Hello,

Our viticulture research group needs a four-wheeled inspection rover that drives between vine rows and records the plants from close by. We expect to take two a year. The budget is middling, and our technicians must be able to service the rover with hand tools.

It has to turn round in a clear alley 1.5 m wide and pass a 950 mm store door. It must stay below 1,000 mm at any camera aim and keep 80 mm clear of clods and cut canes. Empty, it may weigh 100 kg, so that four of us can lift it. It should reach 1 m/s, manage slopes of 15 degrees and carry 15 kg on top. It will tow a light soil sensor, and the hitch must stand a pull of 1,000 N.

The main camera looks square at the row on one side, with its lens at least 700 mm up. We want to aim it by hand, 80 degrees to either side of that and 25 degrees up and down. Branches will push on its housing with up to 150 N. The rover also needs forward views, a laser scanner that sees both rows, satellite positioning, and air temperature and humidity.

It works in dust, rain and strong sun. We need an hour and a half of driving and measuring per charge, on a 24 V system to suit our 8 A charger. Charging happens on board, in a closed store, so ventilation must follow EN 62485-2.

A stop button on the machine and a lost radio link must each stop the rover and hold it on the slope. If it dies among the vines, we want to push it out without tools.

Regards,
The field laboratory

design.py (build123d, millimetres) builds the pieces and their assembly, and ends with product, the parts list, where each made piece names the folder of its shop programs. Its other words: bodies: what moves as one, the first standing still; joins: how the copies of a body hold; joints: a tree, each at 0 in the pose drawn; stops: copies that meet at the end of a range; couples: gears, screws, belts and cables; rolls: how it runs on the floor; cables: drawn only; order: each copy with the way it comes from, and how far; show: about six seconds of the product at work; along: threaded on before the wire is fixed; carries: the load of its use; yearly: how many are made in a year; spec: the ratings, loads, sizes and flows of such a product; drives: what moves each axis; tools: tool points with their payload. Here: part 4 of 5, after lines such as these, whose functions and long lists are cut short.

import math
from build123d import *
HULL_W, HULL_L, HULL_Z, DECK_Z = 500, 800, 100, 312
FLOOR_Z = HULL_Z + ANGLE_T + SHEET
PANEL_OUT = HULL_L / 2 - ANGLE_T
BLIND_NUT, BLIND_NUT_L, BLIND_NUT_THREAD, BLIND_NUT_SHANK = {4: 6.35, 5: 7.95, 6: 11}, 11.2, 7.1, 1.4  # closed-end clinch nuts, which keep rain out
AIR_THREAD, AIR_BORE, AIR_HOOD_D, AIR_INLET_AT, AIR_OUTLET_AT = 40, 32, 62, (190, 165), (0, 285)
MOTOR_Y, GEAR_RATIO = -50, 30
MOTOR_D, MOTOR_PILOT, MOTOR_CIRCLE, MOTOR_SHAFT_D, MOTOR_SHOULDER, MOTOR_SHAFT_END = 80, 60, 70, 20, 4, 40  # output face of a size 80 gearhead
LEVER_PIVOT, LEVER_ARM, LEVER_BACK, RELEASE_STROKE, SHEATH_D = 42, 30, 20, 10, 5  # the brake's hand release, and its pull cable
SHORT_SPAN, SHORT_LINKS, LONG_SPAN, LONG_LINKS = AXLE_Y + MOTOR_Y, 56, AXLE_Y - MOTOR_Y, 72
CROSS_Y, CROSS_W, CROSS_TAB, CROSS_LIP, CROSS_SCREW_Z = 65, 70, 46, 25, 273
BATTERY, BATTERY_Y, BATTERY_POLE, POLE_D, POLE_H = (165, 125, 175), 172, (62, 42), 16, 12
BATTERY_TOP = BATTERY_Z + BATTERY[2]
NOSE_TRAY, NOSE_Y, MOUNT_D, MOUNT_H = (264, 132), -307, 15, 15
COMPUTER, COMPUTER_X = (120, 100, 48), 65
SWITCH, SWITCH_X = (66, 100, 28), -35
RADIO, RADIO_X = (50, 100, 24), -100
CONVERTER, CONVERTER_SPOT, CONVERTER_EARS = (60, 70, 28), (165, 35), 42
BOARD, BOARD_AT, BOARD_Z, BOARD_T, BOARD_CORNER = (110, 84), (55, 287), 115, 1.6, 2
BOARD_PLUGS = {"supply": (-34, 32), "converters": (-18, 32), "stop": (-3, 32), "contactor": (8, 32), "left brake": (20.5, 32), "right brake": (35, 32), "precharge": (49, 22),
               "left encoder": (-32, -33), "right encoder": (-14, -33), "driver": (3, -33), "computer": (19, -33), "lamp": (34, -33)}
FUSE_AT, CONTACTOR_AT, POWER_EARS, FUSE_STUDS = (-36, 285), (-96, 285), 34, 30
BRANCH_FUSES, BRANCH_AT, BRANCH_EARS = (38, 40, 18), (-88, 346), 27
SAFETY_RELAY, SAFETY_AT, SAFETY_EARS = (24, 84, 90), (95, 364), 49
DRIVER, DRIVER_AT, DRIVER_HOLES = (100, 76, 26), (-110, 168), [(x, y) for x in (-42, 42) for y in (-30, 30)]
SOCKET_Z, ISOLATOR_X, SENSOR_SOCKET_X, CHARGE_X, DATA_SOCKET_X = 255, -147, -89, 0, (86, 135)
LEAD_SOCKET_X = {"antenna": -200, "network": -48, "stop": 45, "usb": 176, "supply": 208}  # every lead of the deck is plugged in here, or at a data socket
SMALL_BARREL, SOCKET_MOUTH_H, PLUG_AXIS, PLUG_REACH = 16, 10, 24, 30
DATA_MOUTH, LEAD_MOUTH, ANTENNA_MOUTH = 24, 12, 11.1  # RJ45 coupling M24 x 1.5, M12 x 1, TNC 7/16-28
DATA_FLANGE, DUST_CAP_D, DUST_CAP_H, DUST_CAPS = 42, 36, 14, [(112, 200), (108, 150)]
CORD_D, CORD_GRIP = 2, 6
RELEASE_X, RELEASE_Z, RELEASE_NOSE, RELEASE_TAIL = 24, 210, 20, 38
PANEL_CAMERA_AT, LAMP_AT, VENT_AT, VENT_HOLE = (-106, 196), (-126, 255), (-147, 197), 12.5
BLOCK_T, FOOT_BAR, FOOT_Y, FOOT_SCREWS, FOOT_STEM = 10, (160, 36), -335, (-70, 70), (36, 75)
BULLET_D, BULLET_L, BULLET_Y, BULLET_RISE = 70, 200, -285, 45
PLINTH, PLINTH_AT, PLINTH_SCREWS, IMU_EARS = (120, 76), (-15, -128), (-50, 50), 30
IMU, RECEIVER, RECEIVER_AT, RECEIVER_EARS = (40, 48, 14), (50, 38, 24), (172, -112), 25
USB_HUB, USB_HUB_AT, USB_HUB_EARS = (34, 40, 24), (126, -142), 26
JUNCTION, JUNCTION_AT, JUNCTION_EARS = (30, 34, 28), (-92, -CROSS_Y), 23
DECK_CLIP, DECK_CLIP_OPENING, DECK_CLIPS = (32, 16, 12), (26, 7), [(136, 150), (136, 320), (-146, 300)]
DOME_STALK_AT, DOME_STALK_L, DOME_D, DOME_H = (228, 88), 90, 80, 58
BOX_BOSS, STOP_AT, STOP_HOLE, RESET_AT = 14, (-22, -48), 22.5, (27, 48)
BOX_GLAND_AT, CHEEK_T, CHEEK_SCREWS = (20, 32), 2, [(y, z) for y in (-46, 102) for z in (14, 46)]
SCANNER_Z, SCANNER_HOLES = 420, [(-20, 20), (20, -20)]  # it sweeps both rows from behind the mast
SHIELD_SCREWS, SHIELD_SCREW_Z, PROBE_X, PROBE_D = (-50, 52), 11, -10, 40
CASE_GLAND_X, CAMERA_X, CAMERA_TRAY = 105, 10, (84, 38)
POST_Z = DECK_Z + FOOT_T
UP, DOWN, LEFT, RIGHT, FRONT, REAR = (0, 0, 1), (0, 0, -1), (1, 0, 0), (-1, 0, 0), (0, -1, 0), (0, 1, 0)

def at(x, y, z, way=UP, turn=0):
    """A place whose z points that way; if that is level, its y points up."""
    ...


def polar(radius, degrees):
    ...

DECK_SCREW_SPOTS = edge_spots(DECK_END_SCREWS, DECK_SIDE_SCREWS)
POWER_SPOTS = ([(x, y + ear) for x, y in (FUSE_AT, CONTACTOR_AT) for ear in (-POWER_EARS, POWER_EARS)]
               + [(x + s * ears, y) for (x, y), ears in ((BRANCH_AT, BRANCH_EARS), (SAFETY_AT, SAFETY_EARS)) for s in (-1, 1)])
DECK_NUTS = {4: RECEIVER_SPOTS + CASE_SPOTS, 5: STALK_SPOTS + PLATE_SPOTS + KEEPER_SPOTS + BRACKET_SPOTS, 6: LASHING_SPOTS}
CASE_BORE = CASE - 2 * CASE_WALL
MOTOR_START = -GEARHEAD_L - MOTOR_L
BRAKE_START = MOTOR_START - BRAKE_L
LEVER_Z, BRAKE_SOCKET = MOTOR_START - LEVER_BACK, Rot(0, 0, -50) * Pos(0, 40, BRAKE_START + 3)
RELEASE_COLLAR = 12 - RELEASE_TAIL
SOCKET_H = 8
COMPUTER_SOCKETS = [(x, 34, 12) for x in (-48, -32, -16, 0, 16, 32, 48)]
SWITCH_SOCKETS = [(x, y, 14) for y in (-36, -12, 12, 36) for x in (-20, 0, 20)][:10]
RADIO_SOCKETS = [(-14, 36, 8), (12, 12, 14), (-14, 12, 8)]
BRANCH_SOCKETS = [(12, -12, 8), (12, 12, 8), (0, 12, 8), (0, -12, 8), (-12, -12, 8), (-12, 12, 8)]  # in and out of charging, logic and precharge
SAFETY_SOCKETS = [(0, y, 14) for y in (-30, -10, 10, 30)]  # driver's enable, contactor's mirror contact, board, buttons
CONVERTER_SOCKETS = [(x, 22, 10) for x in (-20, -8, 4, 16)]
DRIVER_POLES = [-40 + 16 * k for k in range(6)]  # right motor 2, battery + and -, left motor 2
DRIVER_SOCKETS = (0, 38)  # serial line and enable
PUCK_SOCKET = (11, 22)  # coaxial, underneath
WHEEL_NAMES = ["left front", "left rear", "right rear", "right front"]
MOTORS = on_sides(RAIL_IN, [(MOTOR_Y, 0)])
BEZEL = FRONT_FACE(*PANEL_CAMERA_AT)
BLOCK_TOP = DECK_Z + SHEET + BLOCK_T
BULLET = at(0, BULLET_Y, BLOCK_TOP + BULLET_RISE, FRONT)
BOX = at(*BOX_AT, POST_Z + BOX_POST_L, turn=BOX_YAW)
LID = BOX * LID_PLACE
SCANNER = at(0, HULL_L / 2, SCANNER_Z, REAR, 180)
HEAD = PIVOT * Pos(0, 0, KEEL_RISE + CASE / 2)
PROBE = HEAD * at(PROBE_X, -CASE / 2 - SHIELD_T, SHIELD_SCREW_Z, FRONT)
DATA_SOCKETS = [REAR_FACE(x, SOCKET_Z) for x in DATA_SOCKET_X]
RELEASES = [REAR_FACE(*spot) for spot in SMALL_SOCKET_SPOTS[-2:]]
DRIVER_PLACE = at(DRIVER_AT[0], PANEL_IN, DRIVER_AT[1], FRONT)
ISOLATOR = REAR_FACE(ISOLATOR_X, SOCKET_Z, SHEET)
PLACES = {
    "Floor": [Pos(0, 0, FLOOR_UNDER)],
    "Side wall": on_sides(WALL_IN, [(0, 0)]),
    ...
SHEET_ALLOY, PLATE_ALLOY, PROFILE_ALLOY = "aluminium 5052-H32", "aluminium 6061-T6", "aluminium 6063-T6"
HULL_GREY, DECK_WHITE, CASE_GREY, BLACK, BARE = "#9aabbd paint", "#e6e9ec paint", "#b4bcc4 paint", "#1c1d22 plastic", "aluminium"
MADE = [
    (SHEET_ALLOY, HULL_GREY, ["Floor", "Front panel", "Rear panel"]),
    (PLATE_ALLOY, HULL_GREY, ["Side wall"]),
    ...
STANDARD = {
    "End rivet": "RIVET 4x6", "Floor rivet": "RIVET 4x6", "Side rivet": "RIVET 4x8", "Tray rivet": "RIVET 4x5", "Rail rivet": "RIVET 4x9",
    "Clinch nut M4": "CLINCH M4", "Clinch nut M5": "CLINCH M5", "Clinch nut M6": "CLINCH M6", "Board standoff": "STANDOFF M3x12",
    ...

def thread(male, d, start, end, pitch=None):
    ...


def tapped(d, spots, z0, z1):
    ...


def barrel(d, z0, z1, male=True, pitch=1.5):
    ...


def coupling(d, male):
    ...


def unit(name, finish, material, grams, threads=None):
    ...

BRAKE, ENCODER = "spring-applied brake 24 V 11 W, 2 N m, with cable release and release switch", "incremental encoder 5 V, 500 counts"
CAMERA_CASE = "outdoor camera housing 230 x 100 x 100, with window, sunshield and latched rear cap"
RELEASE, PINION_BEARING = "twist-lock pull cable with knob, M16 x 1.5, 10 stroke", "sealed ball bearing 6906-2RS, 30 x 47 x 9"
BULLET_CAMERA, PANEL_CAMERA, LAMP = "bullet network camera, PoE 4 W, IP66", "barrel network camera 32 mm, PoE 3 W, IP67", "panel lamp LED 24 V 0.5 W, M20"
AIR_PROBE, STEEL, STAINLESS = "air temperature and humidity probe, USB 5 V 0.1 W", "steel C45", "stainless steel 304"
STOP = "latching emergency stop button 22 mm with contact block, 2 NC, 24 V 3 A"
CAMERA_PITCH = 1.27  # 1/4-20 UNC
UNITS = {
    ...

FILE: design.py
    "Encoder": unit(ENCODER, BLACK, "PC", 30),
    "Encoder disc": unit(ENCODER, BARE, PLATE_ALLOY, 4),
    "Short chain": unit(f"roller chain ISO 606 08B-1, {SHORT_LINKS} links", "steel", STEEL, 490),
    "Long chain": unit(f"roller chain ISO 606 08B-1, {LONG_LINKS} links", "steel", STEEL, 630),
    "Shaft seal": unit("double-lip shaft seal 32 x 47 x 7", "black rubber", "rubber NBR", 13),
    "Circlip": unit("internal circlip DIN 472 52 x 2", "blackened steel", "spring steel", 8) | {"flexible": True},
    "Pinion inner ring": unit(PINION_BEARING, "steel", "bearing steel 100Cr6", 17),
    "Pinion outer ring": unit(PINION_BEARING, "steel", "bearing steel 100Cr6", 31),
    "Sprocket key": unit("parallel key DIN 6885 A 8 x 7 x 25", "steel", STEEL, 10),
    "Hub key": unit("parallel key DIN 6885 A 8 x 7 x 25", "steel", STEEL, 10),
    "Pinion key": unit("parallel key DIN 6885 A 6 x 6 x 28", "steel", STEEL, 8),
    "Battery": unit("sealed lead battery 12 V 27 Ah", "#2b2c30 plastic", "ABS", 8500),
    "Battery pad": unit("self-adhesive EPDM foam tape 12 x 3, 80 long", "black rubber", "foam", 0.5),
    "Fuse holder": unit("MIDI fuse holder with 80 A 32 V fuse", BLACK, "PA6-GF30 V0", 60),

    "Branch fuse block": unit("blade fuse block, three separate ways, with 10 A, 7.5 A and 2 A 32 V fuses", BLACK, "PA6-GF30 V0", 40),
    "Terminal cover": unit("push-on battery terminal boot", "black rubber", "PVC", 4),
    "Cable saddle": unit("self-adhesive latching cable saddle 42 x 35", "white plastic", "PA6", 8),
    "Contactor": unit("DC contactor 100 A with mirror contact, coil 24 V 4 W", "#c9c9c4 plastic", "PBT-GF30 V0", 280),
    "Safety relay": unit("two-channel safety relay 24 V 2 W, 2 NO 6 A, with cross-fault detection and monitored reset", "#d8b422 plastic", "PC V0", 170),
    "Isolator": unit("battery isolator switch 100 A 48 V", BLACK, "PA6-GF30 V0", 110, barrel(20, 0, 16)),
    "Isolator key": unit("isolator key", "#d0281e plastic", "PA6", 10),
    "Motor driver": unit("dual DC motor driver 24 V, 2 x 32 A, 64 A peak, with hard-wired enable", "#26282e paint", PLATE_ALLOY, 220, tapped(4, DRIVER_HOLES, 0, 8)),
    "Converter 12 V": unit("DC-DC converter 24 V to 12 V 8 A", BARE, PLATE_ALLOY, 190),
    "Converter 5 V": unit("DC-DC converter 24 V to 5 V 5 A", BARE, PLATE_ALLOY, 170),
    "Computer": unit("fanless computer 12 V 15 W", "#33363c paint", PLATE_ALLOY, 600),
    "Network switch": unit("9-port PoE network switch 12 V 4 W", "#2f4f86 paint", PLATE_ALLOY, 200),
    "Radio": unit("Wi-Fi radio 5 V 4 W", "white plastic", "ABS", 90),
    "Rubber mount": unit("rubber mount 15 x 15, M4 female at both ends", "black rubber", "rubber NR", 7, tapped(4, [(0, 0)], 0, 6.5) + tapped(4, [(0, 0)], MOUNT_H, MOUNT_H - 6.5)),
    "Sensor socket": unit("capped panel socket M20, IP67, for the towed soil sensor", "#3b5f9e plastic", "PA6", 25, barrel(20, 0, -12)),
    "Charge socket": unit("capped panel socket M20, IP67, 24 V 10 A, for the charger", BLACK, "PA6", 40, barrel(20, 0, -12)),
    "Data socket": unit("RJ45 panel socket M20, IP67", BLACK, "PA6", 22, barrel(20, 0, -12) + coupling(DATA_MOUTH, False)),
    "Data plug": unit("angled RJ45 plug, IP67", BLACK, "PA6", 18, coupling(DATA_MOUTH, True)),
    "Dust cap": unit("tethered cap for the RJ45 panel socket", BLACK, "PA6", 6),
    "Lead socket": unit("M12 panel socket on an M16 barrel, IP67, each with its own coding", "steel", "brass C360", 16, barrel(SMALL_BARREL, 0, -12) + coupling(LEAD_MOUTH, False)),
    "Lead plug": unit("angled M12 plug, IP67, each with its own coding", BLACK, "PA6", 14, coupling(LEAD_MOUTH, True)),
    "Antenna socket": unit("coaxial panel socket on an M16 barrel, IP67", "steel", "brass C360", 18, barrel(SMALL_BARREL, 0, -12) + coupling(ANTENNA_MOUTH, False)),
    "Antenna plug": unit("angled coaxial plug, IP67", "steel", "brass C360", 20, coupling(ANTENNA_MOUTH, True)),
    "Socket nut": unit("gland locknut M16 x 1.5", BLACK, "PA6", 1, barrel(SMALL_BARREL, 0, 5, False)),
    "Air plug": unit("hooded ventilation plug M40 x 1.5, 8 cm2 free, IP55", "#80848c plastic", "PA6", 32, barrel(AIR_THREAD, 0, -12)),
    "Air plug nut": unit("gland locknut M40 x 1.5", "#80848c plastic", "PA6", 4, barrel(AIR_THREAD, 0, 5, False)),
    "Drain valve": unit("umbrella valve 24", "black rubber", "silicone", 1),
    "Corner seal": unit("polyurethane sealant", "#9aabbd rubber", "TPU", 2),
    "Lamp": unit(LAMP, "#2a2226 plastic", "PC", 14, barrel(20, 0, -12)),
    "Lamp lens": unit(LAMP, "#f0e6e0 plastic", "PC", 1),
    "Vent": unit("breather vent M12 x 1.5", "brass", "brass C360", 14, barrel(12, 0, -10)),
    "Vent nut": unit("gland locknut M12 x 1.5", "brass", "brass C360", 4, barrel(12, 0, 5, False)),
    "Gland": unit("cable gland M20 x 1.5", BLACK, "PA6", 11, barrel(20, 0, -10)),
    "Deck clip": unit("self-adhesive latching cable clip 26 x 7", "white plastic", "PA6", 4),
    **{f"Blind nut M{d}": unit(f"closed-end self-clinching nut M{d}", "steel", STAINLESS, d - 2, tapped(d, [(0, 0)], -BLIND_NUT_SHANK, BLIND_NUT_THREAD - BLIND_NUT_SHANK)) for d in BLIND_NUT},
    "Deck spacer": unit("spacer 5.3 x 10 x 2", BARE, PLATE_ALLOY, 0.3),
    "Lid spacer": unit("spacer 3.7 x 7 x 2", BARE, PLATE_ALLOY, 0.2),
    "Bonded seal": unit("self-centring bonded seal M6, with NBR lip", "steel", STAINLESS, 0.5),
    "Tow seal": unit("self-centring bonded seal M8, with NBR lip", "steel", STAINLESS, 0.7),
    "Screw seal": unit("self-centring bonded seal M4, with NBR lip", "steel", STAINLESS, 0.3),
    "Stay washer": unit("heavy washer DIN 7349 M6", "steel", STAINLESS, 4.6),
    "Post pin": unit("slotted spring pin ISO 8752 6 x 16", "steel", "stainless spring steel 301", 2.2),
    "Box washer": unit("large washer ISO 7093 M8", "steel", STAINLESS, 6),
    "Pan spring washer": unit("spring washer DIN 127 B M8", "steel", "stainless spring steel 301", 2),
    "Gland nut": unit("gland locknut M20 x 1.5", BLACK, "PA6", 2, barrel(20, 0, 5, False)),
    "Panel nut": unit("gland locknut M20 x 1.5", BLACK, "PA6", 2, barrel(20, 0, 5, False)),
    "Panel camera": unit(PANEL_CAMERA, "#141418 paint", PLATE_ALLOY, 80),
    "Panel lens": unit(PANEL_CAMERA, "#9a7a5c plastic", "glass", 2),
    "Deck camera": unit(BULLET_CAMERA, "white paint", PLATE_ALLOY, 450, [thread(False, 6.35, (0, -BULLET_RISE, 0), (0, 9 - BULLET_RISE, 0), CAMERA_PITCH)]),
    "Deck camera face": unit(BULLET_CAMERA, BLACK, "PC", 30),
    "Deck camera lens": unit(BULLET_CAMERA, "#30343a plastic", "glass", 5),
    "Mast camera": unit("HD box network camera with lens, PoE 5 W", "#2a2b30 paint", PLATE_ALLOY, 380,
                        [thread(False, 6.35, (0, 0, BLOCK_T - CASE_BORE / 2), (0, 0, BLOCK_T + 9 - CASE_BORE / 2), CAMERA_PITCH)]),
    "Camera screw": unit("countersunk socket screw 1/4-20 UNC x 5/8", "steel", "stainless steel 304", 4, [thread(True, 6.35, (0, 0, -3.6), (0, 0, -16), CAMERA_PITCH)]),
    "Housing tube": unit(CAMERA_CASE, CASE_GREY, PROFILE_ALLOY, 345),
    "Sunshield": unit(CAMERA_CASE, CASE_GREY, SHEET_ALLOY, 148),
    "Front cap": unit(CAMERA_CASE, CASE_GREY, "ASA", 40),
    "Rear cap": unit(CAMERA_CASE, CASE_GREY, "ASA", 100),
    "Cap ring": unit(CAMERA_CASE, "black rubber", "foam", 1),
    "Clip base": unit(CAMERA_CASE, "steel", STAINLESS, 4),
    "Cap clip": unit(CAMERA_CASE, "#2a2e3c plastic", "PA6", 10),
    "Window": unit(CAMERA_CASE, "#171b20 plastic", "glass", 32),
    "Air probe": unit(AIR_PROBE, "white plastic", "PC", 20, [thread(True, 4, (0, 0, 0), (0, 0, -9))]),
    "Probe filter": unit(AIR_PROBE, BLACK, "PC", 2),
    "Inertial unit": unit("inertial measuring unit, USB 5 V 0.3 W, IP67", BLACK, PLATE_ALLOY, 45),
    "Satellite receiver": unit("GNSS receiver, USB 5 V 1 W, IP67", BLACK, "PC", 60),
    "USB hub": unit("3-port USB hub 5 V 0.3 W, IP67", BLACK, "PC", 45),
    "Camera junction": unit("RJ45 junction box, IP67", BLACK, "PC", 25),
    "Dome antenna": unit("GNSS dome antenna on an M8 stud", "#454c62 plastic", "ASA", 140, [thread(True, 8, (0, 0, 0), (0, 0, -16))]),
    "Puck antenna": unit("passive 2.4 GHz puck antenna on an M8 stud", "#59627c plastic", "ASA", 90, [thread(True, 8, (0, 0, 0), (0, 0, -16))]),
    "Laser scanner": unit("laser scanner 270 degrees, 12 V 4 W, Ethernet, IP65", "#6d7488 plastic", "PC", 130, tapped(3, SCANNER_HOLES, 0, 7)),
    "Stop button": unit(STOP, "#ee5a36 plastic", "PC", 30, barrel(22, 0, -16)),
    "Stop contacts": unit(STOP, "#d8b422 plastic", "PA6", 35, barrel(22, 0, -16, False)),
    "Reset button": unit("push button 16 mm, 1 NO, 24 V 1 A, IP65", "#1f2c58 plastic", "PC", 8, barrel(SMALL_BARREL, 0, -12)),
}
PIECES = {name: {"folder": name.lower().replace(" ", "_"), "material": material, "finish": finish} for material, finish, names in MADE for name in names}
PIECES |= {name: {"bought": size} for name, size in STANDARD.items()} | UNITS
for name, size in STANDARD.items():
    if size.startswith("RIVET"):
        PIECES[name] |= {"material": SHEET_ALLOY, "finish": BARE}
    elif size.startswith(("ISO4762", "ISO7380", "ISO10642", "ISO4017", "ISO4026", "ISO7089", "TAPPING")):
        PIECES[name] |= {"material": STAINLESS, "finish": "steel"}
for name in ("End rivet", "Deck screw", "Plate screw", "Block screw"):
    PIECES[name]["finish"] = "#2a2b30 paint"


# ================================================================ bodies and joins
def copies(name, *numbers):
    """Those copies of a piece, or all of them."""
    return [f"{name}-{k}" for k in numbers or range(1, len(PLACES[name]) + 1)]


def share(name, k, parts):
    """The k-th of so many equal lots of a piece's copies."""
    count = len(PLACES[name]) // parts
    return copies(name)[k * count:(k + 1) * count]


def every(*names):
    return [copy for name in names for copy in copies(name)]


def place_of(copy):
    name, _, number = copy.rpartition("-")
    return PLACES[name][int(number) - 1]


def point(place, *spot):
    return [round(v, 3) for v in (place * Pos(*spot)).position]


def heading(place, way=UP):
    return [round(v, 6) for v in (place * Pos(*way)).position - place.position]


ON_AXLE = ["Axle", "Sprocket key", "Hub key", "Inner spacer", "Outer spacer", "Wheel sprocket", "Axle washer", "Axle screw", "Hub", "Hub washer",
           "Hub nut", "Wheel stud", "Wheel washer", "Wheel nut", "Rim", "Tyre valve", "Tyre"]
ON_PINION = ["Gearhead output", "Drive sprocket", "Pinion key", "Pinion inner ring", "Pinion washer", "Pinion screw"]
ON_ROTOR = ["Motor rotor", "Gearhead sun", "Brake disc", "Encoder disc"]
SIDE_NAMES = ["left", "right"]
LATCH_NAMES = ["front latch", "rear latch"]
HEAD_NUTS = copies("Blind nut M4")[len(DECK_NUTS[4]):]
FLOOR_NUTS = len(POWER_SPOTS)
BODIES = {
    "chassis": ["Floor-1"],
    **{f"{wheel} wheel": [copy for name in ON_AXLE for copy in share(name, k, 4)] + copies("Bearing inner ring", k + 1, k + 5) for k, wheel in enumerate(WHEEL_NAMES)},
    **{f"{side} pinion": [f"{name}-{k + 1}" for name in ON_PINION] for k, side in enumerate(SIDE_NAMES)},
    **{f"{side} rotor": [f"{name}-{k + 1}" for name in ON_ROTOR] for k, side in enumerate(SIDE_NAMES)},
    **{f"{side} brake lever": [f"Brake lever-{k + 1}"] for k, side in enumerate(SIDE_NAMES)},
    **{f"{side} release": [f"Release knob-{k + 1}"] for k, side in enumerate(SIDE_NAMES)},
    "yoke": every("Pan yoke", "Pan spring washer", "Pan screw", "Pan stop pin", "Pivot bolt", "Pivot nut"),
    "head": every("Tilt keel", "Tilt lock washer", "Tilt lock screw", "Keel screw", "Housing tube", "Front cap", "Window", "Cap ring", "Camera tray", "Mast camera", "Sunshield",
                  "Shield screw", "Clip base", "Air probe", "Probe filter") + ["Camera screw-2"] + HEAD_NUTS,
    "rear cap": ["Rear cap-1", "Gland-2", "Gland nut-2"],
    **{latch: [f"Cap clip-{k + 1}"] for k, latch in enumerate(LATCH_NAMES)},
}
CLINCHED = {
    "Floor-1": copies("Clinch nut M4")[:FLOOR_NUTS] + copies("Clinch nut M5") + share("Clinch nut M6", 0, 3) + copies("Board standoff"),
    "Top end angle-1": copies("Blind nut M5", 1, 2),
    "Top end angle-2": copies("Blind nut M5", 3, 4),
    "Top side angle-1": copies("Blind nut M5", *range(5, 9)),
    "Top side angle-2": copies("Blind nut M5", *range(9, 13)),
    "Electronics tray-1": copies("Clinch nut M4")[FLOOR_NUTS:],
    "Crossmember-1": share("Clinch nut M6", 1, 3),
    "Crossmember-2": share("Clinch nut M6", 2, 3),
    "Deck-1": copies("Blind nut M4")[:len(DECK_NUTS[4])] + copies("Blind nut M5")[len(DECK_SCREW_SPOTS):] + copies("Blind nut M6"),
    "Housing tube-1": HEAD_NUTS,
}
PANELS = ["Front panel-1", "Rear panel-1"]
HULL_SEAMS = [
    *[("Floor-1", other) for other in every("Bottom side angle", "Bottom end angle", "Side wall") + PANELS],
    *[(f"Side wall-{k}", other) for k in (1, 2) for other in (f"Bottom side angle-{k}", f"Top side angle-{k}", *PANELS)],
    *[(panel, f"{edge} end angle-{k}") for k, panel in enumerate(PANELS, 1) for edge in ("Bottom", "Top")],
    *[(end, side) for edge in ("Bottom", "Top") for end in copies(f"{edge} end angle") for side in copies(f"{edge} side angle")],
    *[(f"Corner seal-{k}", other) for k, (wall, panel) in enumerate(((1, 1), (2, 1), (2, 0), (1, 0)), 1) for other in (f"Side wall-{wall}", PANELS[panel])],
]
# Screws in tapped holes and clinch nuts are set with thread lock, which seals the open threads of floor, bearing housings and pinion housings.
# A screw in a plain hole through the hull has a bonded seal, or enters a piece that is bedded in sealant.
JOINS = [
    # each nut's serrated ring flows the sheet into an undercut, which locks it both ways; neither is drawn
    *[[nut, sheet, "press"] for sheet, nuts in CLINCHED.items() for nut in nuts],
    # laps, edges and mitres are bonded to be watertight, and the solid rivets are set wet in the same adhesive; the rivets aren't listed
    *[[a, b, "glue"] for a, b in HULL_SEAMS],
    # bedded in flange sealant, which a knife parts; the screws hold them
    *[[f"Bearing housing-{k + 1}", f"Side wall-{k // 2 + 1}", "glue"] for k in range(4)],
    *[[copy, f"Side wall-{k + 1}", "glue"] for k in range(2) for copy in share("Rail stay", k, 2) + share("Pinion housing", k, 2)],
    ["Camera bezel-1", "Front panel-1", "glue"],
    ["Tow eye-1", "Rear panel-1", "glue"],
    *[[valve, "Floor-1", "press"] for valve in copies("Drain valve")],
    *[[f"{a}-{k}", f"{b}-{k}", "press"] for a, b in (("Bearing outer ring", "Bearing housing"), ("Shaft seal", "Bearing housing"), ("Bearing inner ring", "Axle")) for k in range(1, 5)],
    *[[f"Circlip-{k}", f"Bearing housing-{k}", "snap"] for k in range(1, 5)],
    *[[f"Pinion inner ring-{k}", f"Drive sprocket-{k}", "press"] for k in (1, 2)],
    *[[f"Tyre-{k}", f"Rim-{k}", "press"] for k in range(1, 5)],  # the air seats the beads and keeps them there
    # the sun has a clamp hub, the brake's disc floats on a keyed hub, and the encoder's disc has a set screw
    *[[f"{name}-{k}", f"Motor rotor-{k}", "press"] for name in ON_ROTOR[1:] for k in (1, 2)],
    *[[f"Battery mat-{k}", f"Battery tray-{k}", "glue"] for k in (1, 2)],
    *[[pad, f"Battery tray-{k + 1}", "glue"] for k in range(2) for pad in share("Battery pad", k, 2)],
    *[[cover, battery, "press"] for k, battery in enumerate(("Battery-2", "Battery-1")) for cover in share("Terminal cover", k, 2)],
    *[[saddle, f"Crossmember-{k + 1}", "glue"] for k in range(2) for saddle in share("Cable saddle", k, 2)],
    ["Lamp lens-1", "Lamp-1", "glue"],  # one unit, as sold
    ["Pan stop pin-1", "Pan yoke-1", "press"],
    ["Isolator key-1", "Isolator-1", "press"],  # a bayonet key, drawn switched on; a quarter turn opens the switch and frees it
    *[[pin, f"Stalk foot-{foot}", "press"] for k, foot in enumerate((1, 3)) for pin in share("Post pin", k, 2)],
    *[[clip, "Deck-1", "glue"] for clip in copies("Deck clip")],
    # one unit, as sold
    ["Window-1", "Front cap-1", "glue"], ["Front cap-1", "Housing tube-1", "glue"], ["Cap ring-1", "Housing tube-1", "glue"],
    ["Deck gasket-1", "Deck-1", "glue"],
    ["Box gasket-1", "Box lid-1", "glue"],
    *[[spacer, "Deck-1", "glue"] for spacer in copies("Deck spacer")],
    *[[spacer, "Box lid-1", "glue"] for spacer in copies("Lid spacer")],
]


# ================================================================ order of assembly
def put(names, way, travel):
    return [{"put": [names] if isinstance(names, str) else names, "from": list(way), "travel": travel}]


def fit(names, travel=40, way=UP):
    """Each copy comes along its own axis; those that come the same way share a step."""
    lots = {}
    for copy in [names] if isinstance(names, str) else names:
        lots.setdefault(tuple(heading(place_of(copy), way)), []).append(copy)
    return [step for direction, lot in lots.items() for step in put(lot, direction, travel)]


def reach_in(names, travel, way=UP):
    """Comes down through the open hull, then goes along its own axis."""
    return [{"put": step["put"], "path": [[v * travel for v in step["from"]], [0, 0, 240]]} for step in fit(names, travel, way)]


def start(*names):
    return [{"put": list(names)}]


def group(name, steps):
    return [{"group": name, "steps": steps}]


def with_nuts(sheet, name):
    return group(name, start(sheet) + put(CLINCHED[sheet], DOWN, 20))


def outward(k):
    return (LEFT, RIGHT)[k]


def inward(k):
    return (RIGHT, LEFT)[k]


def bearing_unit(housing_copy, number, way):
    """A housing with its bearing, which goes in from the flange's side."""
    return start(housing_copy) + put([f"Bearing outer ring-{number}", f"Bearing inner ring-{number}"], way, 25)


def axle_steps(k):
    n, out, inside = k + 1, outward(k // 2), inward(k // 2)
    cartridge = (bearing_unit(f"Bearing housing-{n}", n, inside) + put(f"Circlip-{n}", inside, 15) + put(f"Axle-{n}", out, 150) + put(f"Shaft seal-{n}", out, 120)
                 + put(f"Outer spacer-{n}", inside, 110) + fit(f"Sprocket key-{n}", 15, LEFT))
    return (group(f"cartridge {n}", cartridge) + put(f"@cartridge {n}", out, 120) + reach_in(share("Housing screw", k, 8), 120)
            + reach_in(f"Wheel sprocket-{n}", 65, (DOWN, UP)[k % 2 == 0]) + reach_in(f"Inner spacer-{n}", 35, DOWN))


def rail_steps(k):
    n, out, inside = k + 1, outward(k), inward(k)
    steps = start(f"Inner rail-{n}") + put(f"Rail angle-{n}", inside, 30) + fit(share("Rail rivet", k, 2), 20)
    for number in (2 * k + 5, 2 * k + 6):
        steps += group(f"inner bearing {number}", bearing_unit(f"Inner housing-{number - 4}", number, out)) + put(f"@inner bearing {number}", inside, 20)
    these = lambda *names: [f"{name}-{n}" for name in names]
    steps += group(f"gearmotor {n}", start(*these("Motor stator", "Motor rotor")) + put(these("Gearhead", "Gearhead output", "Gearhead sun"), out, 40) + fit(share("Flange screw", k, 2), 150)
                   + put(these("Brake", "Brake disc", "Brake lever"), inside, 55) + fit(share("Brake screw", k, 2), 60) + put(these("Encoder", "Encoder disc"), inside, 25) + fit(share("Encoder screw", k, 2), 30))
    steps += (fit(share("Housing screw", k + 2, 4), 25) + put(f"@gearmotor {n}", inside, 60) + fit(share("Motor screw", k, 2), 25)
              + fit(f"Pinion key-{n}", 15, LEFT) + group(f"pinion {n}", start(f"Drive sprocket-{n}") + put(these("Pinion inner ring", "Pinion outer ring"), out, 15))
              + put(f"@pinion {n}", out, 45) + put(f"Pinion washer-{n}", out, 10) + fit(f"Pinion screw-{n}", 50)
              + put(share("Tensioner sleeve", k, 2), out, 10) + put(share("Tensioner post", k, 2), out, 60)
              + fit(share("Tensioner washer", k, 2), 10) + fit(share("Tensioner screw", k, 2), 35))
    return group(f"rail {n}", steps) + [{"put": [f"@rail {n}"], "path": [[23 * inside[0], 0, 0], [0, 0, 230]]}]


def wheel_steps(k):
    n, out = k + 1, outward(k // 2)
    return (fit(f"Hub key-{n}", 15, LEFT) + group(f"hub {n}", start(f"Hub-{n}") + fit(share("Wheel stud", k, 4))) + put(f"@hub {n}", out, 90)
            + put(f"Hub washer-{n}", out, 35) + put(f"Hub nut-{n}", out, 35)
            + put([f"Rim-{n}", f"Tyre valve-{n}", f"Tyre-{n}"], out, 130) + fit(share("Wheel washer", k, 4), 90) + fit(share("Wheel nut", k, 4), 90))


def stalk_steps(k, post, pins=()):
    return group(f"stalk {k}", start(f"Stalk foot-{k}") + fit(pins, 20) + put(post, UP, 20) + fit(f"Post screw-{k}"))


HULL_STEPS = [
    *start("Floor-1"), *put(CLINCHED["Floor-1"], DOWN, 20),
    *[step for copy in every("Bottom side angle", "Bottom end angle") for step in put(copy, DOWN, 30)], *fit(copies("Floor rivet"), 15),
    *put(copies("Battery tray"), UP, 30), *fit(copies("Tray rivet"), 30),
    *put(copies("Side wall"), UP, 30), *put(["Front panel-1", "Rear panel-1"], UP, 210), {"put": copies("Corner seal"), "in_place": "poured"},
    *[step for copy in every("Top side angle", "Top end angle") for step in with_nuts(copy, copy.lower()) + put(f"@{copy.lower()}", UP, 30)],
    *fit(every("End rivet", "Side rivet"), 15), *put(copies("Drain valve"), DOWN, 15),
    *group("bezel", start("Camera bezel-1") + put("Bezel ring-1", REAR, 10)), *put("@bezel", FRONT, 20), *reach_in(copies("Bezel screw"), 30),
    {"put": ["Tow backing-1"], "path": [[0, -3, 0], [0, 0, 30], [0, -30, 0], [0, 0, 200]]}, *put("Tow eye-1", REAR, 20),
    *fit(copies("Tow seal"), 10), *fit(copies("Tow bolt"), 30), *reach_in(copies("Tow nut"), 25),
    *reach_in("Motor driver-1", 30), *fit(share("Screw seal", 1, 2), 10), *fit(copies("Driver screw"), 15),
    *reach_in("Isolator-1", 45, DOWN), *fit("Panel nut-1", 20), *put("Isolator key-1", REAR, 20),
    *fit("Air plug-1", 20), *reach_in("Air plug nut-1", 20),
]
DRIVE_STEPS = [
    *reach_in(copies("Rail stay"), 30, DOWN), *fit(share("Stay washer", 0, 2), 10), *fit(share("Stay screw", 0, 2), 25),
    *reach_in(copies("Pinion housing"), 30), *fit(copies("Pinion housing screw"), 20),
    *[step for k in range(4) for step in axle_steps(k)],
    *rail_steps(0), *rail_steps(1), *fit(share("Stay washer", 1, 2), 10), *fit(share("Stay screw", 1, 2), 25),
    *fit(copies("Rail angle washer"), 10), *fit(copies("Rail angle screw"), 15),
    *fit(copies("Axle washer"), 25), *fit(copies("Axle screw"), 35),
    {"put": every("Short chain", "Long chain"), "in_place": "wound"},  # laid round the sprockets, and closed with a joining link
    *[{"put": [f"Chain guard-{k + 1}"], "path": [[20 * inward(k)[0], 0, 0], [0, 0, 60]]} for k in range(2)], *fit(copies("Guard screw"), 15),
    *[step for copy in copies("Crossmember") for step in with_nuts(copy, copy.lower()) + put(f"@{copy.lower()}", UP, 60)],
    *[{"put": [copy], "path": [[20 * v for v in heading(place_of(copy))], [0, 55 * math.copysign(1, place_of(copy).position.Y) * (1 + (abs(place_of(copy).position.Y) < CROSS_Y)), 0], [0, 0, 80]]}
      for copy in copies("Crossmember screw")],
    *fit(copies("Cable saddle"), 10),
]
ELECTRIC_STEPS = [
    *fit(every("Converter 12 V", "Converter 5 V"), 20), *fit(copies("Unit screw", 15, 16, 17, 18), 15),
    *put(every("Fuse holder", "Contactor", "Control board"), UP, 220), {"put": every("Branch fuse block", "Safety relay"), "path": [[0, 0, 10], [0, -6, 0], [0, 0, 210]]},
    *fit(copies("Unit screw", *range(1, 9)) + copies("Board screw"), 15),
    *put(copies("Rubber mount"), UP, 220), *fit(share("Screw seal", 0, 2), 10), *fit(share("Mount screw", 0, 2), 15),
    *with_nuts("Electronics tray-1", "tray"), *put("@tray", UP, 220), *fit(share("Mount screw", 1, 2), 220),
    *put(every("Computer", "Network switch", "Radio"), UP, 220), *fit(copies("Unit screw", *range(9, 15)), 220),
    *put(["Panel camera-1", "Panel lens-1"], FRONT, 85), *fit("Bezel set screw-1", 15), *put(["Lamp-1", "Lamp lens-1"], FRONT, 30),
    *fit(every("Vent", "Sensor socket", "Charge socket", "Data socket"), 30), *reach_in(copies("Panel nut", *range(2, 7)), 25), *reach_in("Vent nut-1", 22),
    *fit(every("Lead socket", "Antenna socket"), 30), *put(["Release sleeve-1", "Release knob-1"], REAR, 50), *put(["Release sleeve-2", "Release knob-2"], REAR, 50),
    *reach_in(copies("Socket nut", 1, 2, 3, 4, 5), 25), *reach_in(copies("Socket nut", 6, 7), 40), *fit(copies("Dust cap"), 20, DOWN),
    *put(copies("Battery rod"), UP, 20), *put(copies("Rod nut"), UP, 200), *put(copies("Battery mat"), UP, 30), *fit(copies("Battery pad"), 10, DOWN), *put(copies("Battery"), UP, 210),
    *put(copies("Battery bar"), UP, 30), *fit(copies("Battery nut"), 20), *fit(copies("Terminal cover"), 15),
]
HEAD_STEPS = [
    *group("camera", start("Camera tray-1") + fit("Mast camera-1", 20) + fit("Camera screw-2", 25)),
    *group("rear cap", start("Rear cap-1") + fit("Gland-2", 20) + [{"put": ["Gland nut-2"], "path": [[30 * v for v in heading(HEAD)], [90 * v for v in heading(HEAD, RIGHT)]]}]),
    *group("head", start("Housing tube-1", "Front cap-1", "Window-1", "Cap ring-1", *copies("Clip base"), *copies("Cap clip"))
           + [{"put": [nut], "path": [[25 * v for v in heading(place_of(nut))], [180 * v for v in heading(HEAD, LEFT)]]} for nut in HEAD_NUTS]
           + put("@camera", heading(HEAD, LEFT), 190) + put("Tilt keel-1", heading(HEAD, DOWN), 20) + fit(copies("Keel screw"), 35)
           + put("Sunshield-1", heading(HEAD), 60) + fit(copies("Shield screw"), 20) + put(["Air probe-1", "Probe filter-1"], heading(PROBE), 15)
           + put("@rear cap", heading(HEAD, LEFT), 70)),
]
DECK_STEPS = [
    *stalk_steps(1, "Dome stalk-1", share("Post pin", 0, 2)), *stalk_steps(2, "Puck stalk-1"), *stalk_steps(3, "Box post-1", share("Post pin", 1, 2)),
    *group("deck camera", start("Camera foot-1") + put(every("Deck camera", "Deck camera face", "Deck camera lens"), UP, 20) + fit("Camera screw-1", 25)),
    *group("deck", start("Deck-1") + put(CLINCHED["Deck-1"], DOWN, 20) + put("Deck gasket-1", DOWN, 10) + put(copies("Deck spacer"), DOWN, 10)
           + fit("Air plug-2", 20) + fit("Air plug nut-2", 20)),
    *put("@deck", UP, 40), *fit(share("Bonded seal", 0, 2), 10), *fit(every("Deck screw", "Cross screw"), 20),
    *put("Sensor plate-1", UP, 10), *fit(copies("Plate screw"), 25), *put("Sensor plinth-1", UP, 10), *put("@deck camera", UP, 20), *fit(copies("Block screw"), 25),
    *put(every("Inertial unit", "Satellite receiver", "USB hub", "Camera junction", "Deck clip"), UP, 20), *fit(copies("Unit screw", 19, 20) + every("Receiver screw", "Case screw"), 15),
    *[step for k in (1, 2, 3) for step in put(f"@stalk {k}", UP, 20)], *fit(copies("Stalk foot screw"), 20), *put(every("Dome antenna", "Puck antenna"), UP, 25),
    *group("scanner", start("Scanner bracket-1") + fit("Laser scanner-1", 20) + fit(copies("Scanner screw"), 15)),
    *group("lid", start("Box lid-1") + fit("Box gasket-1", 10, DOWN) + fit(copies("Lid spacer"), 10, DOWN) + fit("Stop button-1", 25) + fit("Stop contacts-1", 25, DOWN)
           + fit("Reset button-1", 35) + fit("Socket nut-8", 35)),
    *put("Switch box-1", UP, 20), *put("Box washer-1", UP, 140), *fit("Top screw-1", 140), *fit("Gland-1", 20), *fit("Gland nut-1", 15),
    *fit("Box cheek-1", 20), *put("@lid", heading(LID), 60), *fit(copies("Box screw"), 20),
    *put("@scanner", UP, 20), *fit(copies("Bracket screw"), 20), *fit(every("Data plug", "Lead plug", "Antenna plug"), 20),
    *group("pedestal", start("Mast top-1") + put("Pedestal-1", UP, 10) + fit(copies("Pedestal screw"), 20)
           + group("yoke", start("Pan yoke-1") + put("Pan stop pin-1", DOWN, 25)) + put("@yoke", UP, 25) + fit("Pan spring washer-1", 25) + fit("Pan screw-1", 50)),
    *group("mast", start("Mast foot-1") + put(copies("Mast post"), UP, 10) + fit(copies("Post screw", 4, 5))),
    *put(copies("Mast ring"), UP, 10), *put("@mast", UP, 20), *fit(share("Bonded seal", 1, 2), 10), *fit(every("Mast foot screw", "Mast keeper screw"), 25),
    *put("@pedestal", UP, 20), *fit(copies("Top screw", 2, 3), 25),
    *HEAD_STEPS, *put("@head", UP, 60), *fit("Tilt lock washer-1", 10), *fit(every("Pivot bolt", "Tilt lock screw"), 60), *fit("Pivot nut-1", 25),
]
ORDER = HULL_STEPS + DRIVE_STEPS + ELECTRIC_STEPS + DECK_STEPS + [step for k in range(4) for step in wheel_steps(k)]


# ================================================================ cables
def cable(d, finish, *corners, radius=None, on_bodies={}):
    """Straight runs and bends through corners; on_bodies names, by number, the corners that don't stand with the chassis."""
    points = [Vector(*corner) for corner in corners]
    legs = [b - a for a, b in zip(points, points[1:])]
    ways = [leg.normalized() for leg in legs]
    halves = [0] + [math.tan(math.radians(a.get_angle(b)) / 2) for a, b in zip(ways, ways[1:])] + [0]
    room = [leg.length / (a + b + 1e-9) for leg, a, b in zip(legs, halves, halves[1:])]
    stops = [(0, points[0], ways[0])]
    for k in range(1, len(legs)):
        back = halves[k] * min(radius or 4 * d, room[k - 1], room[k])
        stops += [(k, points[k] - ways[k - 1] * back, ways[k - 1]), (k, points[k] + ways[k] * back, ways[k])]
    stops.append((len(legs), points[-1], ways[-1]))
    stops = [stop for stop, after in zip(stops, stops[1:]) if (stop[1] - after[1]).length > 1] + stops[-1:]
    return {"d": d, "finish": finish, "through": [[on_bodies.get(k, "chassis"), [round(v, 2) for v in spot], [round(v, 4) for v in way]] for k, spot, way in stops]}


def coil(place, radius, first, last, pitch):
    """Corners of a hank of spare cable in a place's xy plane, from one angle to another."""
    step = math.copysign(60, last - first)
    angles = [first + k * step for k in range(int((last - first) / step) + 1)]
    return [point(place, *polar(radius / math.cos(math.radians(30)) - 5 * (k // 6 % 2), a), pitch * k / 6) for k, a in enumerate(angles)]


def lane(x, z, a, b):
    """From over a, along the hull beside the batteries, to over b."""
    return [(a[0], a[1], z), (x, a[1], z), (x, b[1], z), (b[0], b[1], z)]


def plug(name, across=0):
    x, y = BOARD_PLUGS[name]
    return (BOARD_AT[0] + x + across, BOARD_AT[1] + y, BOARD_Z + BOARD_T)


def port(name, size, sockets, k, out=0):
    return point(PLACES[name][0], *sockets[k][:2], size[2] + SOCKET_H + out)


def inside(x, reach):
    """From the back of a socket in the rear panel, so far into the hull."""
    return [(x, SOCKET_BACK, SOCKET_Z), (x, SOCKET_BACK - reach, SOCKET_Z)]


def to_plug(x):
    """Over the deck's rear edge, and down into a plug."""
    return [(x, PANEL_OUT + PLUG_AXIS, DECK_Z + 10), (x, PANEL_OUT + PLUG_AXIS, SOCKET_Z + PLUG_REACH)]


def clipped(k, way):
    """Rearward through a clip on the deck, in its way -1, 0 or 1."""
    x, y = DECK_CLIPS[k]
    return [(x + 8 * way, y + reach, DECK_Z + DECK_CLIP[2] / 2) for reach in (-25, 25)]


def over(spot, z):
    return (spot[0], spot[1], z)


def computer(k):
    return port("Computer", COMPUTER, COMPUTER_SOCKETS, k)


def switch(k):
    return port("Network switch", SWITCH, SWITCH_SOCKETS, k)


def radio(k):
    return port("Radio", RADIO, RADIO_SOCKETS, k)


def converter(volts, k, out=0):
    return port(f"Converter {volts} V", CONVERTER, CONVERTER_SOCKETS, k, out)


def branch(k):
    return port("Branch fuse block", BRANCH_FUSES, BRANCH_SOCKETS, k)


def safety(k):
    return port("Safety relay", SAFETY_RELAY, SAFETY_SOCKETS, k)


def brake(k, out=0):
    return point(MOTORS[k] * BRAKE_SOCKET, 0, 7 + out, 6)


def driver_socket(k, out=0):
    return point(DRIVER_PLACE, DRIVER_SOCKETS[k], 11, DRIVER[2] + SOCKET_H + out)


def driver(k, out=0):
    return point(DRIVER_PLACE, DRIVER_POLES[k], DRIVER[1] / 2 - 14, 24 + out)


def patch(d, finish, a, b, z):
    return cable(d, finish, a, over(a, z), over(b, z), b)


RED, DARK, GREY, BLUE, GREEN, ORANGE, PALE = (f"{colour} plastic" for colour in ("#c0281e", "#17181c", "#80848c", "#3f6496", "#4f9a8c", "#e0563a", "#d9d8e6"))
POLE_X, POLE_Y, POLE_Z = BATTERY_POLE[0], BATTERY_Y + BATTERY_POLE[1], BATTERY_TOP + POLE_H / 2
FUSE_IN, FUSE_OUT = ((FUSE_AT[0], FUSE_AT[1] + y, FLOOR_Z + 34) for y in (-FUSE_STUDS / 2, FUSE_STUDS / 2))
RELAY_IN, RELAY_OUT = ((CONTACTOR_AT[0] + x, CONTACTOR_AT[1], FLOOR_Z + 68) for x in (-13, 13))
RELAY_COIL, RELAY_MIRROR = ((CONTACTOR_AT[0], CONTACTOR_AT[1] + y, FLOOR_Z + 56 + SOCKET_H) for y in (-16, 16))
ISOLATOR_IN, ISOLATOR_OUT = (point(ISOLATOR, 0, y, -42) for y in (13, -13))
ENCODER_PLUGS = [point(motor, 0, 31, BRAKE_START - 10) for motor in MOTORS]
MOTOR_POLES = [[point(motor, x, -MOTOR_D / 2 - 8, MOTOR_START + 40) for x in (-7, 7)] for motor in MOTORS]
SOCKET_BACK = PANEL_OUT - 22
HANK = at(-52, 205, DECK_Z + 102, FRONT)
LEANING_HANK = at(18, 185, DECK_Z + 104, FRONT) * Rot(0, 62, 0) * Rot(14, 0, 0)
SMALL_HANK = at(-10, 150, DECK_Z + 56, FRONT) * Rot(0, 50, 0)

# Rails
#   24 V drive, 36 A rated and 70 A peak: two batteries in series > 80 A fuse > isolator > contactor > motor driver, in 10 mm2.
#     Driver > each motor, 18 A rated and 35 A peak, in two single cores of 4 mm2.
#   Charging, to 8 A: socket > 10 A fuse > main fuse's outer stud, so that it charges with the isolator off.
#   24 V logic, 3.6 A: contactor's live stud > 7.5 A fuse > control board (5 A fuse) > both converters, the lamp, and the safety relay (0.1 A).
#   24 V safe: one contact of the safety relay > both brakes' release switches > contactor's coil (0.17 A), brakes (0.46 A each) and precharge.
#     The board switches these, so a lost link, too, opens the contactor and lets the brakes' springs apply. A released brake bars driving.
#   Precharge, 1.1 A at first: board (22 ohm) > 2 A fuse > contactor's load stud. The board closes the contactor once the driver is within 2 V.
#   12 V, 3.1 A: converter > computer, network switch (which feeds the three cameras by PoE) and laser scanner.
#   5 V, 0.8 A: converter > radio, which a coaxial lead joins to its antenna. The board's own 5 V feeds its controller and both encoders.
# Stop: each of the button's two contacts opens one channel of the safety relay, which also trips on a short between them. Its second contact
#   is the driver's enable. It stays off until the reset button is pressed, through the contactor's mirror contact, so a weld bars the restart.
# Signals: encoders > board > driver (serial); inertial unit, satellite receiver and air probe > USB hub; hub, board and soil-sensor socket > computer;
#   cameras, scanner, radio and computer > switch.
# Drive, charging, precharge and board supply leads are single cores. All others are sheathed, with their returns inside; the plugs in the hull aren't drawn
POWER_CABLES = [
    cable(7, RED, (POLE_X + 8, -POLE_Y, POLE_Z), (128, -POLE_Y, POLE_Z), (128, -POLE_Y, 122), (128, POLE_Y, 122), (128, POLE_Y, POLE_Z), (POLE_X + 8, POLE_Y, POLE_Z)),
    cable(7, RED, (-POLE_X, POLE_Y + 8, POLE_Z), (-POLE_X, 252, POLE_Z), (-POLE_X, 252, 225), over(FUSE_IN, 175), FUSE_IN),
    cable(7, RED, FUSE_OUT, over(FUSE_OUT, ISOLATOR_IN[2]), (ISOLATOR_X, 322, ISOLATOR_IN[2]), ISOLATOR_IN),
    cable(7, RED, ISOLATOR_OUT, (ISOLATOR_X, 324, ISOLATOR_OUT[2]), over(RELAY_IN, ISOLATOR_OUT[2]), RELAY_IN),
    cable(7, RED, RELAY_OUT, over(RELAY_OUT, 228), driver(3, 30), driver(3)),
    cable(7, DARK, (-POLE_X - 8, -POLE_Y, POLE_Z), (-128, -POLE_Y, POLE_Z), (-128, -POLE_Y, 122), (-128, 336, 122), driver(2, 34), driver(2)),
    *[cable(5, finish, pole, (x, pole[1], pole[2]), (x, y, pole[2]), (-30, y, 196), driver(k, 370 - y), driver(k))
      for finish, pole, x, y, k in zip((RED, DARK), MOTOR_POLES[0], (114, 107), (346, 339), (5, 4))],
    *[cable(5, finish, pole, (x, pole[1], pole[2]), (x, 190, pole[2]), (x - 15, 240, 186), (x - 15, 318, 186), driver(k, 24), driver(k))
      for finish, pole, x, k in zip((RED, DARK), MOTOR_POLES[1][::-1], (-114, -107), (0, 1))],
    cable(3, RED, (FUSE_OUT[0] - 5, FUSE_OUT[1], 134), (-58, FUSE_OUT[1], 134), (-52, branch(0)[1], 152), over(branch(0), 152), branch(0)),
    cable(3, RED, branch(1), over(branch(1), 168), (-40, 360, 168), (CHARGE_X - 3, 360, 215), (CHARGE_X - 3, 360, SOCKET_Z), (CHARGE_X - 3, SOCKET_BACK, SOCKET_Z)),
    cable(3, DARK, (CHARGE_X + 3, SOCKET_BACK, SOCKET_Z), (3, 352, SOCKET_Z), (-60, 352, 222), point(DRIVER_PLACE, DRIVER_POLES[2], 56, 17), point(DRIVER_PLACE, DRIVER_POLES[2], 31, 17)),
    cable(3, RED, (RELAY_IN[0], RELAY_IN[1] + 5, 169), (RELAY_IN[0], 315, 169), over(branch(2), 162), branch(2)),
    patch(3, RED, branch(3), plug("supply", -2), 162),
    cable(3, DARK, point(DRIVER_PLACE, DRIVER_POLES[2] + 5, 18.5, 24), point(DRIVER_PLACE, DRIVER_POLES[2] + 5, 18.5, 45), over(plug("supply", 2), 180), plug("supply", 2)),
    cable(3, RED, plug("precharge"), over(plug("precharge"), 148), (0, 312, 148), over(branch(4), 150), branch(4)),
    cable(3, RED, branch(5), over(branch(5), 152), (RELAY_OUT[0], 312, 169), (RELAY_OUT[0], RELAY_OUT[1] + 5, 169)),
    cable(4, RED, plug("converters", -2), over(plug("converters", -2), 198), (89, 243, 220), (89, converter(12, 0)[1], 220), converter(12, 0)),
    cable(4, RED, plug("converters", 2), over(plug("converters", 2), 210), (-89, 243, 210), (-89, 130, 150), (-89, -30, 150), (-89, -100, 220), (-89, converter(5, 0)[1], 220), converter(5, 0)),
    cable(4, RED, converter(12, 1), converter(12, 1, 35), (89, 243, 232), (140, 300, 232), (150, 354, 228), *inside(LEAD_SOCKET_X["supply"], 20)[::-1]),
    cable(4, RED, converter(12, 2), converter(12, 2, 35), (89, 150, 244), (89, 70, 150), (89, -130, 150), (89, -240, 222), over(computer(4), 222), computer(4)),
    cable(4, RED, converter(12, 3), converter(12, 3, 35), (89, 60, 252), (89, -245, 252), over(switch(2), 235), switch(2)),
    cable(4, RED, converter(5, 1), converter(5, 1, 18), (-106, -240, converter(5, 1)[2]), over(radio(2), converter(5, 1)[2]), radio(2)),
]
CONTROL_CABLES = [
    patch(3, GREY, plug("contactor"), RELAY_COIL, 190),
    cable(3, GREY, plug("driver"), over(plug("driver"), 172), (-50, 330, 179), driver_socket(0, 24), driver_socket(0)),
    cable(4, DARK, plug("left brake"), over(plug("left brake"), 225), (108, 250, 250), (104, 150, 250), (104, 90, 255), (100, brake(0, 35)[1], 240), brake(0, 35), brake(0)),
    cable(4, DARK, plug("right brake"), over(plug("right brake"), 240), (89, 243, 271), (89, brake(1, 45)[1], 271), brake(1, 45), brake(1)),
    cable(4, GREY, plug("left encoder"), over(plug("left encoder"), 265), (89, 241, 265), (89, -35, 265), (-30, -35, 265), over(ENCODER_PLUGS[0], 265), ENCODER_PLUGS[0]),
    cable(4, GREY, plug("right encoder"), over(plug("right encoder"), 259), (89, 241, 259), (89, 95, 259), over(ENCODER_PLUGS[1], 259), ENCODER_PLUGS[1]),
    cable(4, GREY, plug("computer"), over(plug("computer"), 286), (106, 254, 286), (106, 215, 278), *lane(106, 278, (0, 0), computer(3))[2:], computer(3)),
    cable(3, DARK, plug("lamp"), *lane(118, 261, plug("lamp"), (0, -352))[:3], (LAMP_AT[0], -352, LAMP_AT[1]), (LAMP_AT[0], -SOCKET_BACK, LAMP_AT[1])),
    patch(5, BLUE, computer(0), switch(8), 210),
    patch(5, BLUE, radio(1), switch(6), 190),
    cable(5, BLUE, point(BEZEL, 0, 0, -30), point(BEZEL, 0, 0, -53), over(switch(0), PANEL_CAMERA_AT[1]), switch(0)),
    *[cable(5, BLUE, *inside(x, 30), (along, 290, z), *lane(along, z, (0, 0), switch(k))[2:], switch(k))
      for x, along, z, k in zip((*DATA_SOCKET_X, LEAD_SOCKET_X["network"]), (106, 112, -106), (272, 266, 256), (5, 1, 7))],
    cable(4, GREY, *inside(SENSOR_SOCKET_X, 25), (-100, 325, 284), (-112, 250, 279), *lane(-112, 279, (0, 0), computer(2))[2:], computer(2)),
    cable(5, GREY, *inside(LEAD_SOCKET_X["usb"], 20), (160, 355, 295), (118, 300, 277), (118, -235, 277), (130, -262, 250), over(computer(6), 215), computer(6)),
    cable(5, "white plastic", *inside(LEAD_SOCKET_X["antenna"], 20), (-185, 355, 295), (-135, 325, 292), (-118, 250, 272), (-118, radio(0)[1], 272), over(radio(0), 215), radio(0)),
]
STOP_CABLES = [
    cable(6, ORANGE, *inside(LEAD_SOCKET_X["stop"], 25), over(safety(3), 232), safety(3)),
    patch(4, ORANGE, safety(2), plug("stop"), 224),
    cable(3, GREY, safety(1), over(safety(1), 220), (50, 330, 210), (-20, 322, 190), over(RELAY_MIRROR, 190), RELAY_MIRROR),
    cable(3, GREY, safety(0), over(safety(0), 220), (42, 364, 220), (35, 352, 182), driver_socket(1, 14), driver_socket(1)),
    cable(3, GREY, point(LID, *RESET_AT, -25), point(LID, *RESET_AT, -55), point(LID, 28, STOP_AT[1], -25), point(LID, STOP_AT[0] + 17, STOP_AT[1], -25)),
]

# From each brake's lever to its knob's collar. The bare wire at both ends is drawn as thick as the sheath
RELEASE_CABLES = [
    cable(SHEATH_D, DARK, point(lever, 0, LEVER_ARM, 2), point(lever, 0, LEVER_ARM, LEVER_BACK), *[(89 * s, y, lever.position.Z + LEVER_ARM) for y in (MOTOR_Y * s, 268)],
          *[point(knob, 0, 0, z) for z in (-RELEASE_TAIL - 32, -RELEASE_TAIL, RELEASE_COLLAR)], radius=45, on_bodies={0: f"{side} brake lever", 6: f"{side} release"})
    for side, s, lever, knob in zip(SIDE_NAMES, (1, -1), PLACES["Brake lever"], RELEASES)]
# No lead passes through the deck: with seven plugs drawn from the rear panel, it lifts off with all that stands on it.
HUB_BACK, HUB_Z = USB_HUB_AT[1] + USB_HUB[1] / 2, DECK_Z + 14
DECK_CABLES = [
    # mast camera: down behind the post, with slack for pan and tilt
    cable(6, DARK, point(HEAD, CAMERA_X + 58, 0, 0), point(HEAD, CASE_GLAND_X, 0, 0), point(HEAD, CASE_GLAND_X, 0, -125), (140, 170, 620), (100, 105, 520), (100, 105, 440), (45, 125, 470),
          (25, 150, 555), (-25, 175, 520), (40, 235, 430), (105, 290, 322), (108, 370, 322), *to_plug(DATA_SOCKET_X[0]), radius=45, on_bodies={0: "head", 1: "rear cap", 2: "rear cap"}),
    # air probe
    cable(6, PALE, point(PROBE, 0, -PROBE_D / 2, 5), point(PROBE, -12, -45, 8), (-70, -25, 680), (-125, 60, 585), (-140, 160, 500), *coil(HANK * Pos(0, 0, 24), 84, 180, 600, 6),
          (60, 200, 328), (125, 230, 320), *clipped(0, -1)[::-1], (120, 50, 328), (USB_HUB_AT[0] - 10, -60, HUB_Z), (USB_HUB_AT[0] - 10, HUB_BACK, HUB_Z), radius=90, on_bodies={0: "head", 1: "head"}),
    # scanner: network and supply
    cable(6, BLUE, point(SCANNER, -8, 25, 12), point(SCANNER, -8, 65, 12), (-75, 412, 348), (-110, 330, 335), (-150, 235, 325), *coil(HANK * Pos(0, 0, -14), 96, 300, 1860, 7),
          (-50, 240, 440), (-60, 300, 322), *to_plug(LEAD_SOCKET_X["network"]), radius=100),
    cable(6, GREEN, point(SCANNER, 8, 25, 12), point(SCANNER, 8, 65, 12), (75, 412, 348), (75, 290, 330), *coil(LEANING_HANK, 94, 270, -750, 7),
          (150, 270, 330), (200, 340, 322), *to_plug(LEAD_SOCKET_X["supply"]), radius=100),
    # both channels of the stop button, and the reset
    cable(6, ORANGE, point(LID, STOP_AT[0], STOP_AT[1] + 19, -36), point(BOX, STOP_AT[0], *BOX_GLAND_AT), point(BOX, 140, *BOX_GLAND_AT), (-110, 300, 360), (-162, 250, 350), (-170, 150, 326), (-60, 130, 320),
          *coil(SMALL_HANK, 46, 300, 1500, 7), (-10, 225, 400), (50, 290, 322), *to_plug(LEAD_SOCKET_X["stop"]), radius=50),
    # radio antenna
    cable(5, "white plastic", point(PLACES["Puck antenna"][0], *PUCK_SOCKET, -8), point(PLACES["Puck antenna"][0], *PUCK_SOCKET, -57), (-200, 230, 320), (-140, 240, 338), (-118, 110, 330),
          (-150, 60, 316), (-185, 120, 315), *clipped(2, 0), (-195, 375, 322), *to_plug(LEAD_SOCKET_X["antenna"]), radius=60),
    # deck camera: its own lead to the junction, and on to the rear
    cable(5, DARK, point(BULLET, 0, 0, -BULLET_L / 2 - 10), point(BULLET, 0, 0, -BULLET_L / 2 - 60), (-25, -70, 405), (-90, -65, 432), (-138, -65, 392), (*JUNCTION_AT, 368),
          (*JUNCTION_AT, DECK_Z + JUNCTION[2]), radius=40),
    cable(5, DARK, (JUNCTION_AT[0], JUNCTION_AT[1] + JUNCTION[0] / 2, HUB_Z), (JUNCTION_AT[0], -5, HUB_Z), (136, 15, 315), *clipped(0, 0), *clipped(1, 0), *to_plug(DATA_SOCKET_X[1]), radius=40),
    # inertial unit
    cable(5, GREY, (PLINTH_AT[0], PLINTH_AT[1] + IMU[0] / 2, BLOCK_TOP + 8), (PLINTH_AT[0], -80, BLOCK_TOP + 8), (50, -85, 331), (75, USB_HUB_AT[1], HUB_Z), (USB_HUB_AT[0] - USB_HUB[0] / 2, USB_HUB_AT[1], HUB_Z)),
    # satellite antenna and receiver
    cable(3, DARK, (DOME_STALK_AT[0] - DOME_D / 2, DOME_STALK_AT[1], POST_Z + DOME_STALK_L + 16), (140, 90, 410), (150, 40, 345), (RECEIVER_AT[0] - 16, -50, DECK_Z + 12),
          (RECEIVER_AT[0] - 16, RECEIVER_AT[1] + RECEIVER[1] / 2, DECK_Z + 12), radius=50),
    patch(5, DARK, (*RECEIVER_AT, DECK_Z + RECEIVER[2]), (*USB_HUB_AT, DECK_Z + USB_HUB[2]), DECK_Z + 46),
    # USB hub
    cable(5, GREY, (USB_HUB_AT[0] + 10, HUB_BACK, HUB_Z), (USB_HUB_AT[0] + 10, -60, HUB_Z), (146, 20, 318), *clipped(0, 1), *clipped(1, 1), *to_plug(LEAD_SOCKET_X["usb"]), radius=40),
]
# Each data socket's cap hangs on a cord from its flange.
TETHERS = [cable(CORD_D, DARK, point(socket, 0, -DATA_FLANGE / 2, 2), (socket.position.X, PANEL_OUT + 6, cap.position.Z + DUST_CAP_D / 2 + 10),
                 *[point(cap, 0, y - DUST_CAP_D / 2, DUST_CAP_H / 4) for y in (-8, CORD_GRIP)])
           for socket, cap in zip(DATA_SOCKETS[::-1], PLACES["Dust cap"])]
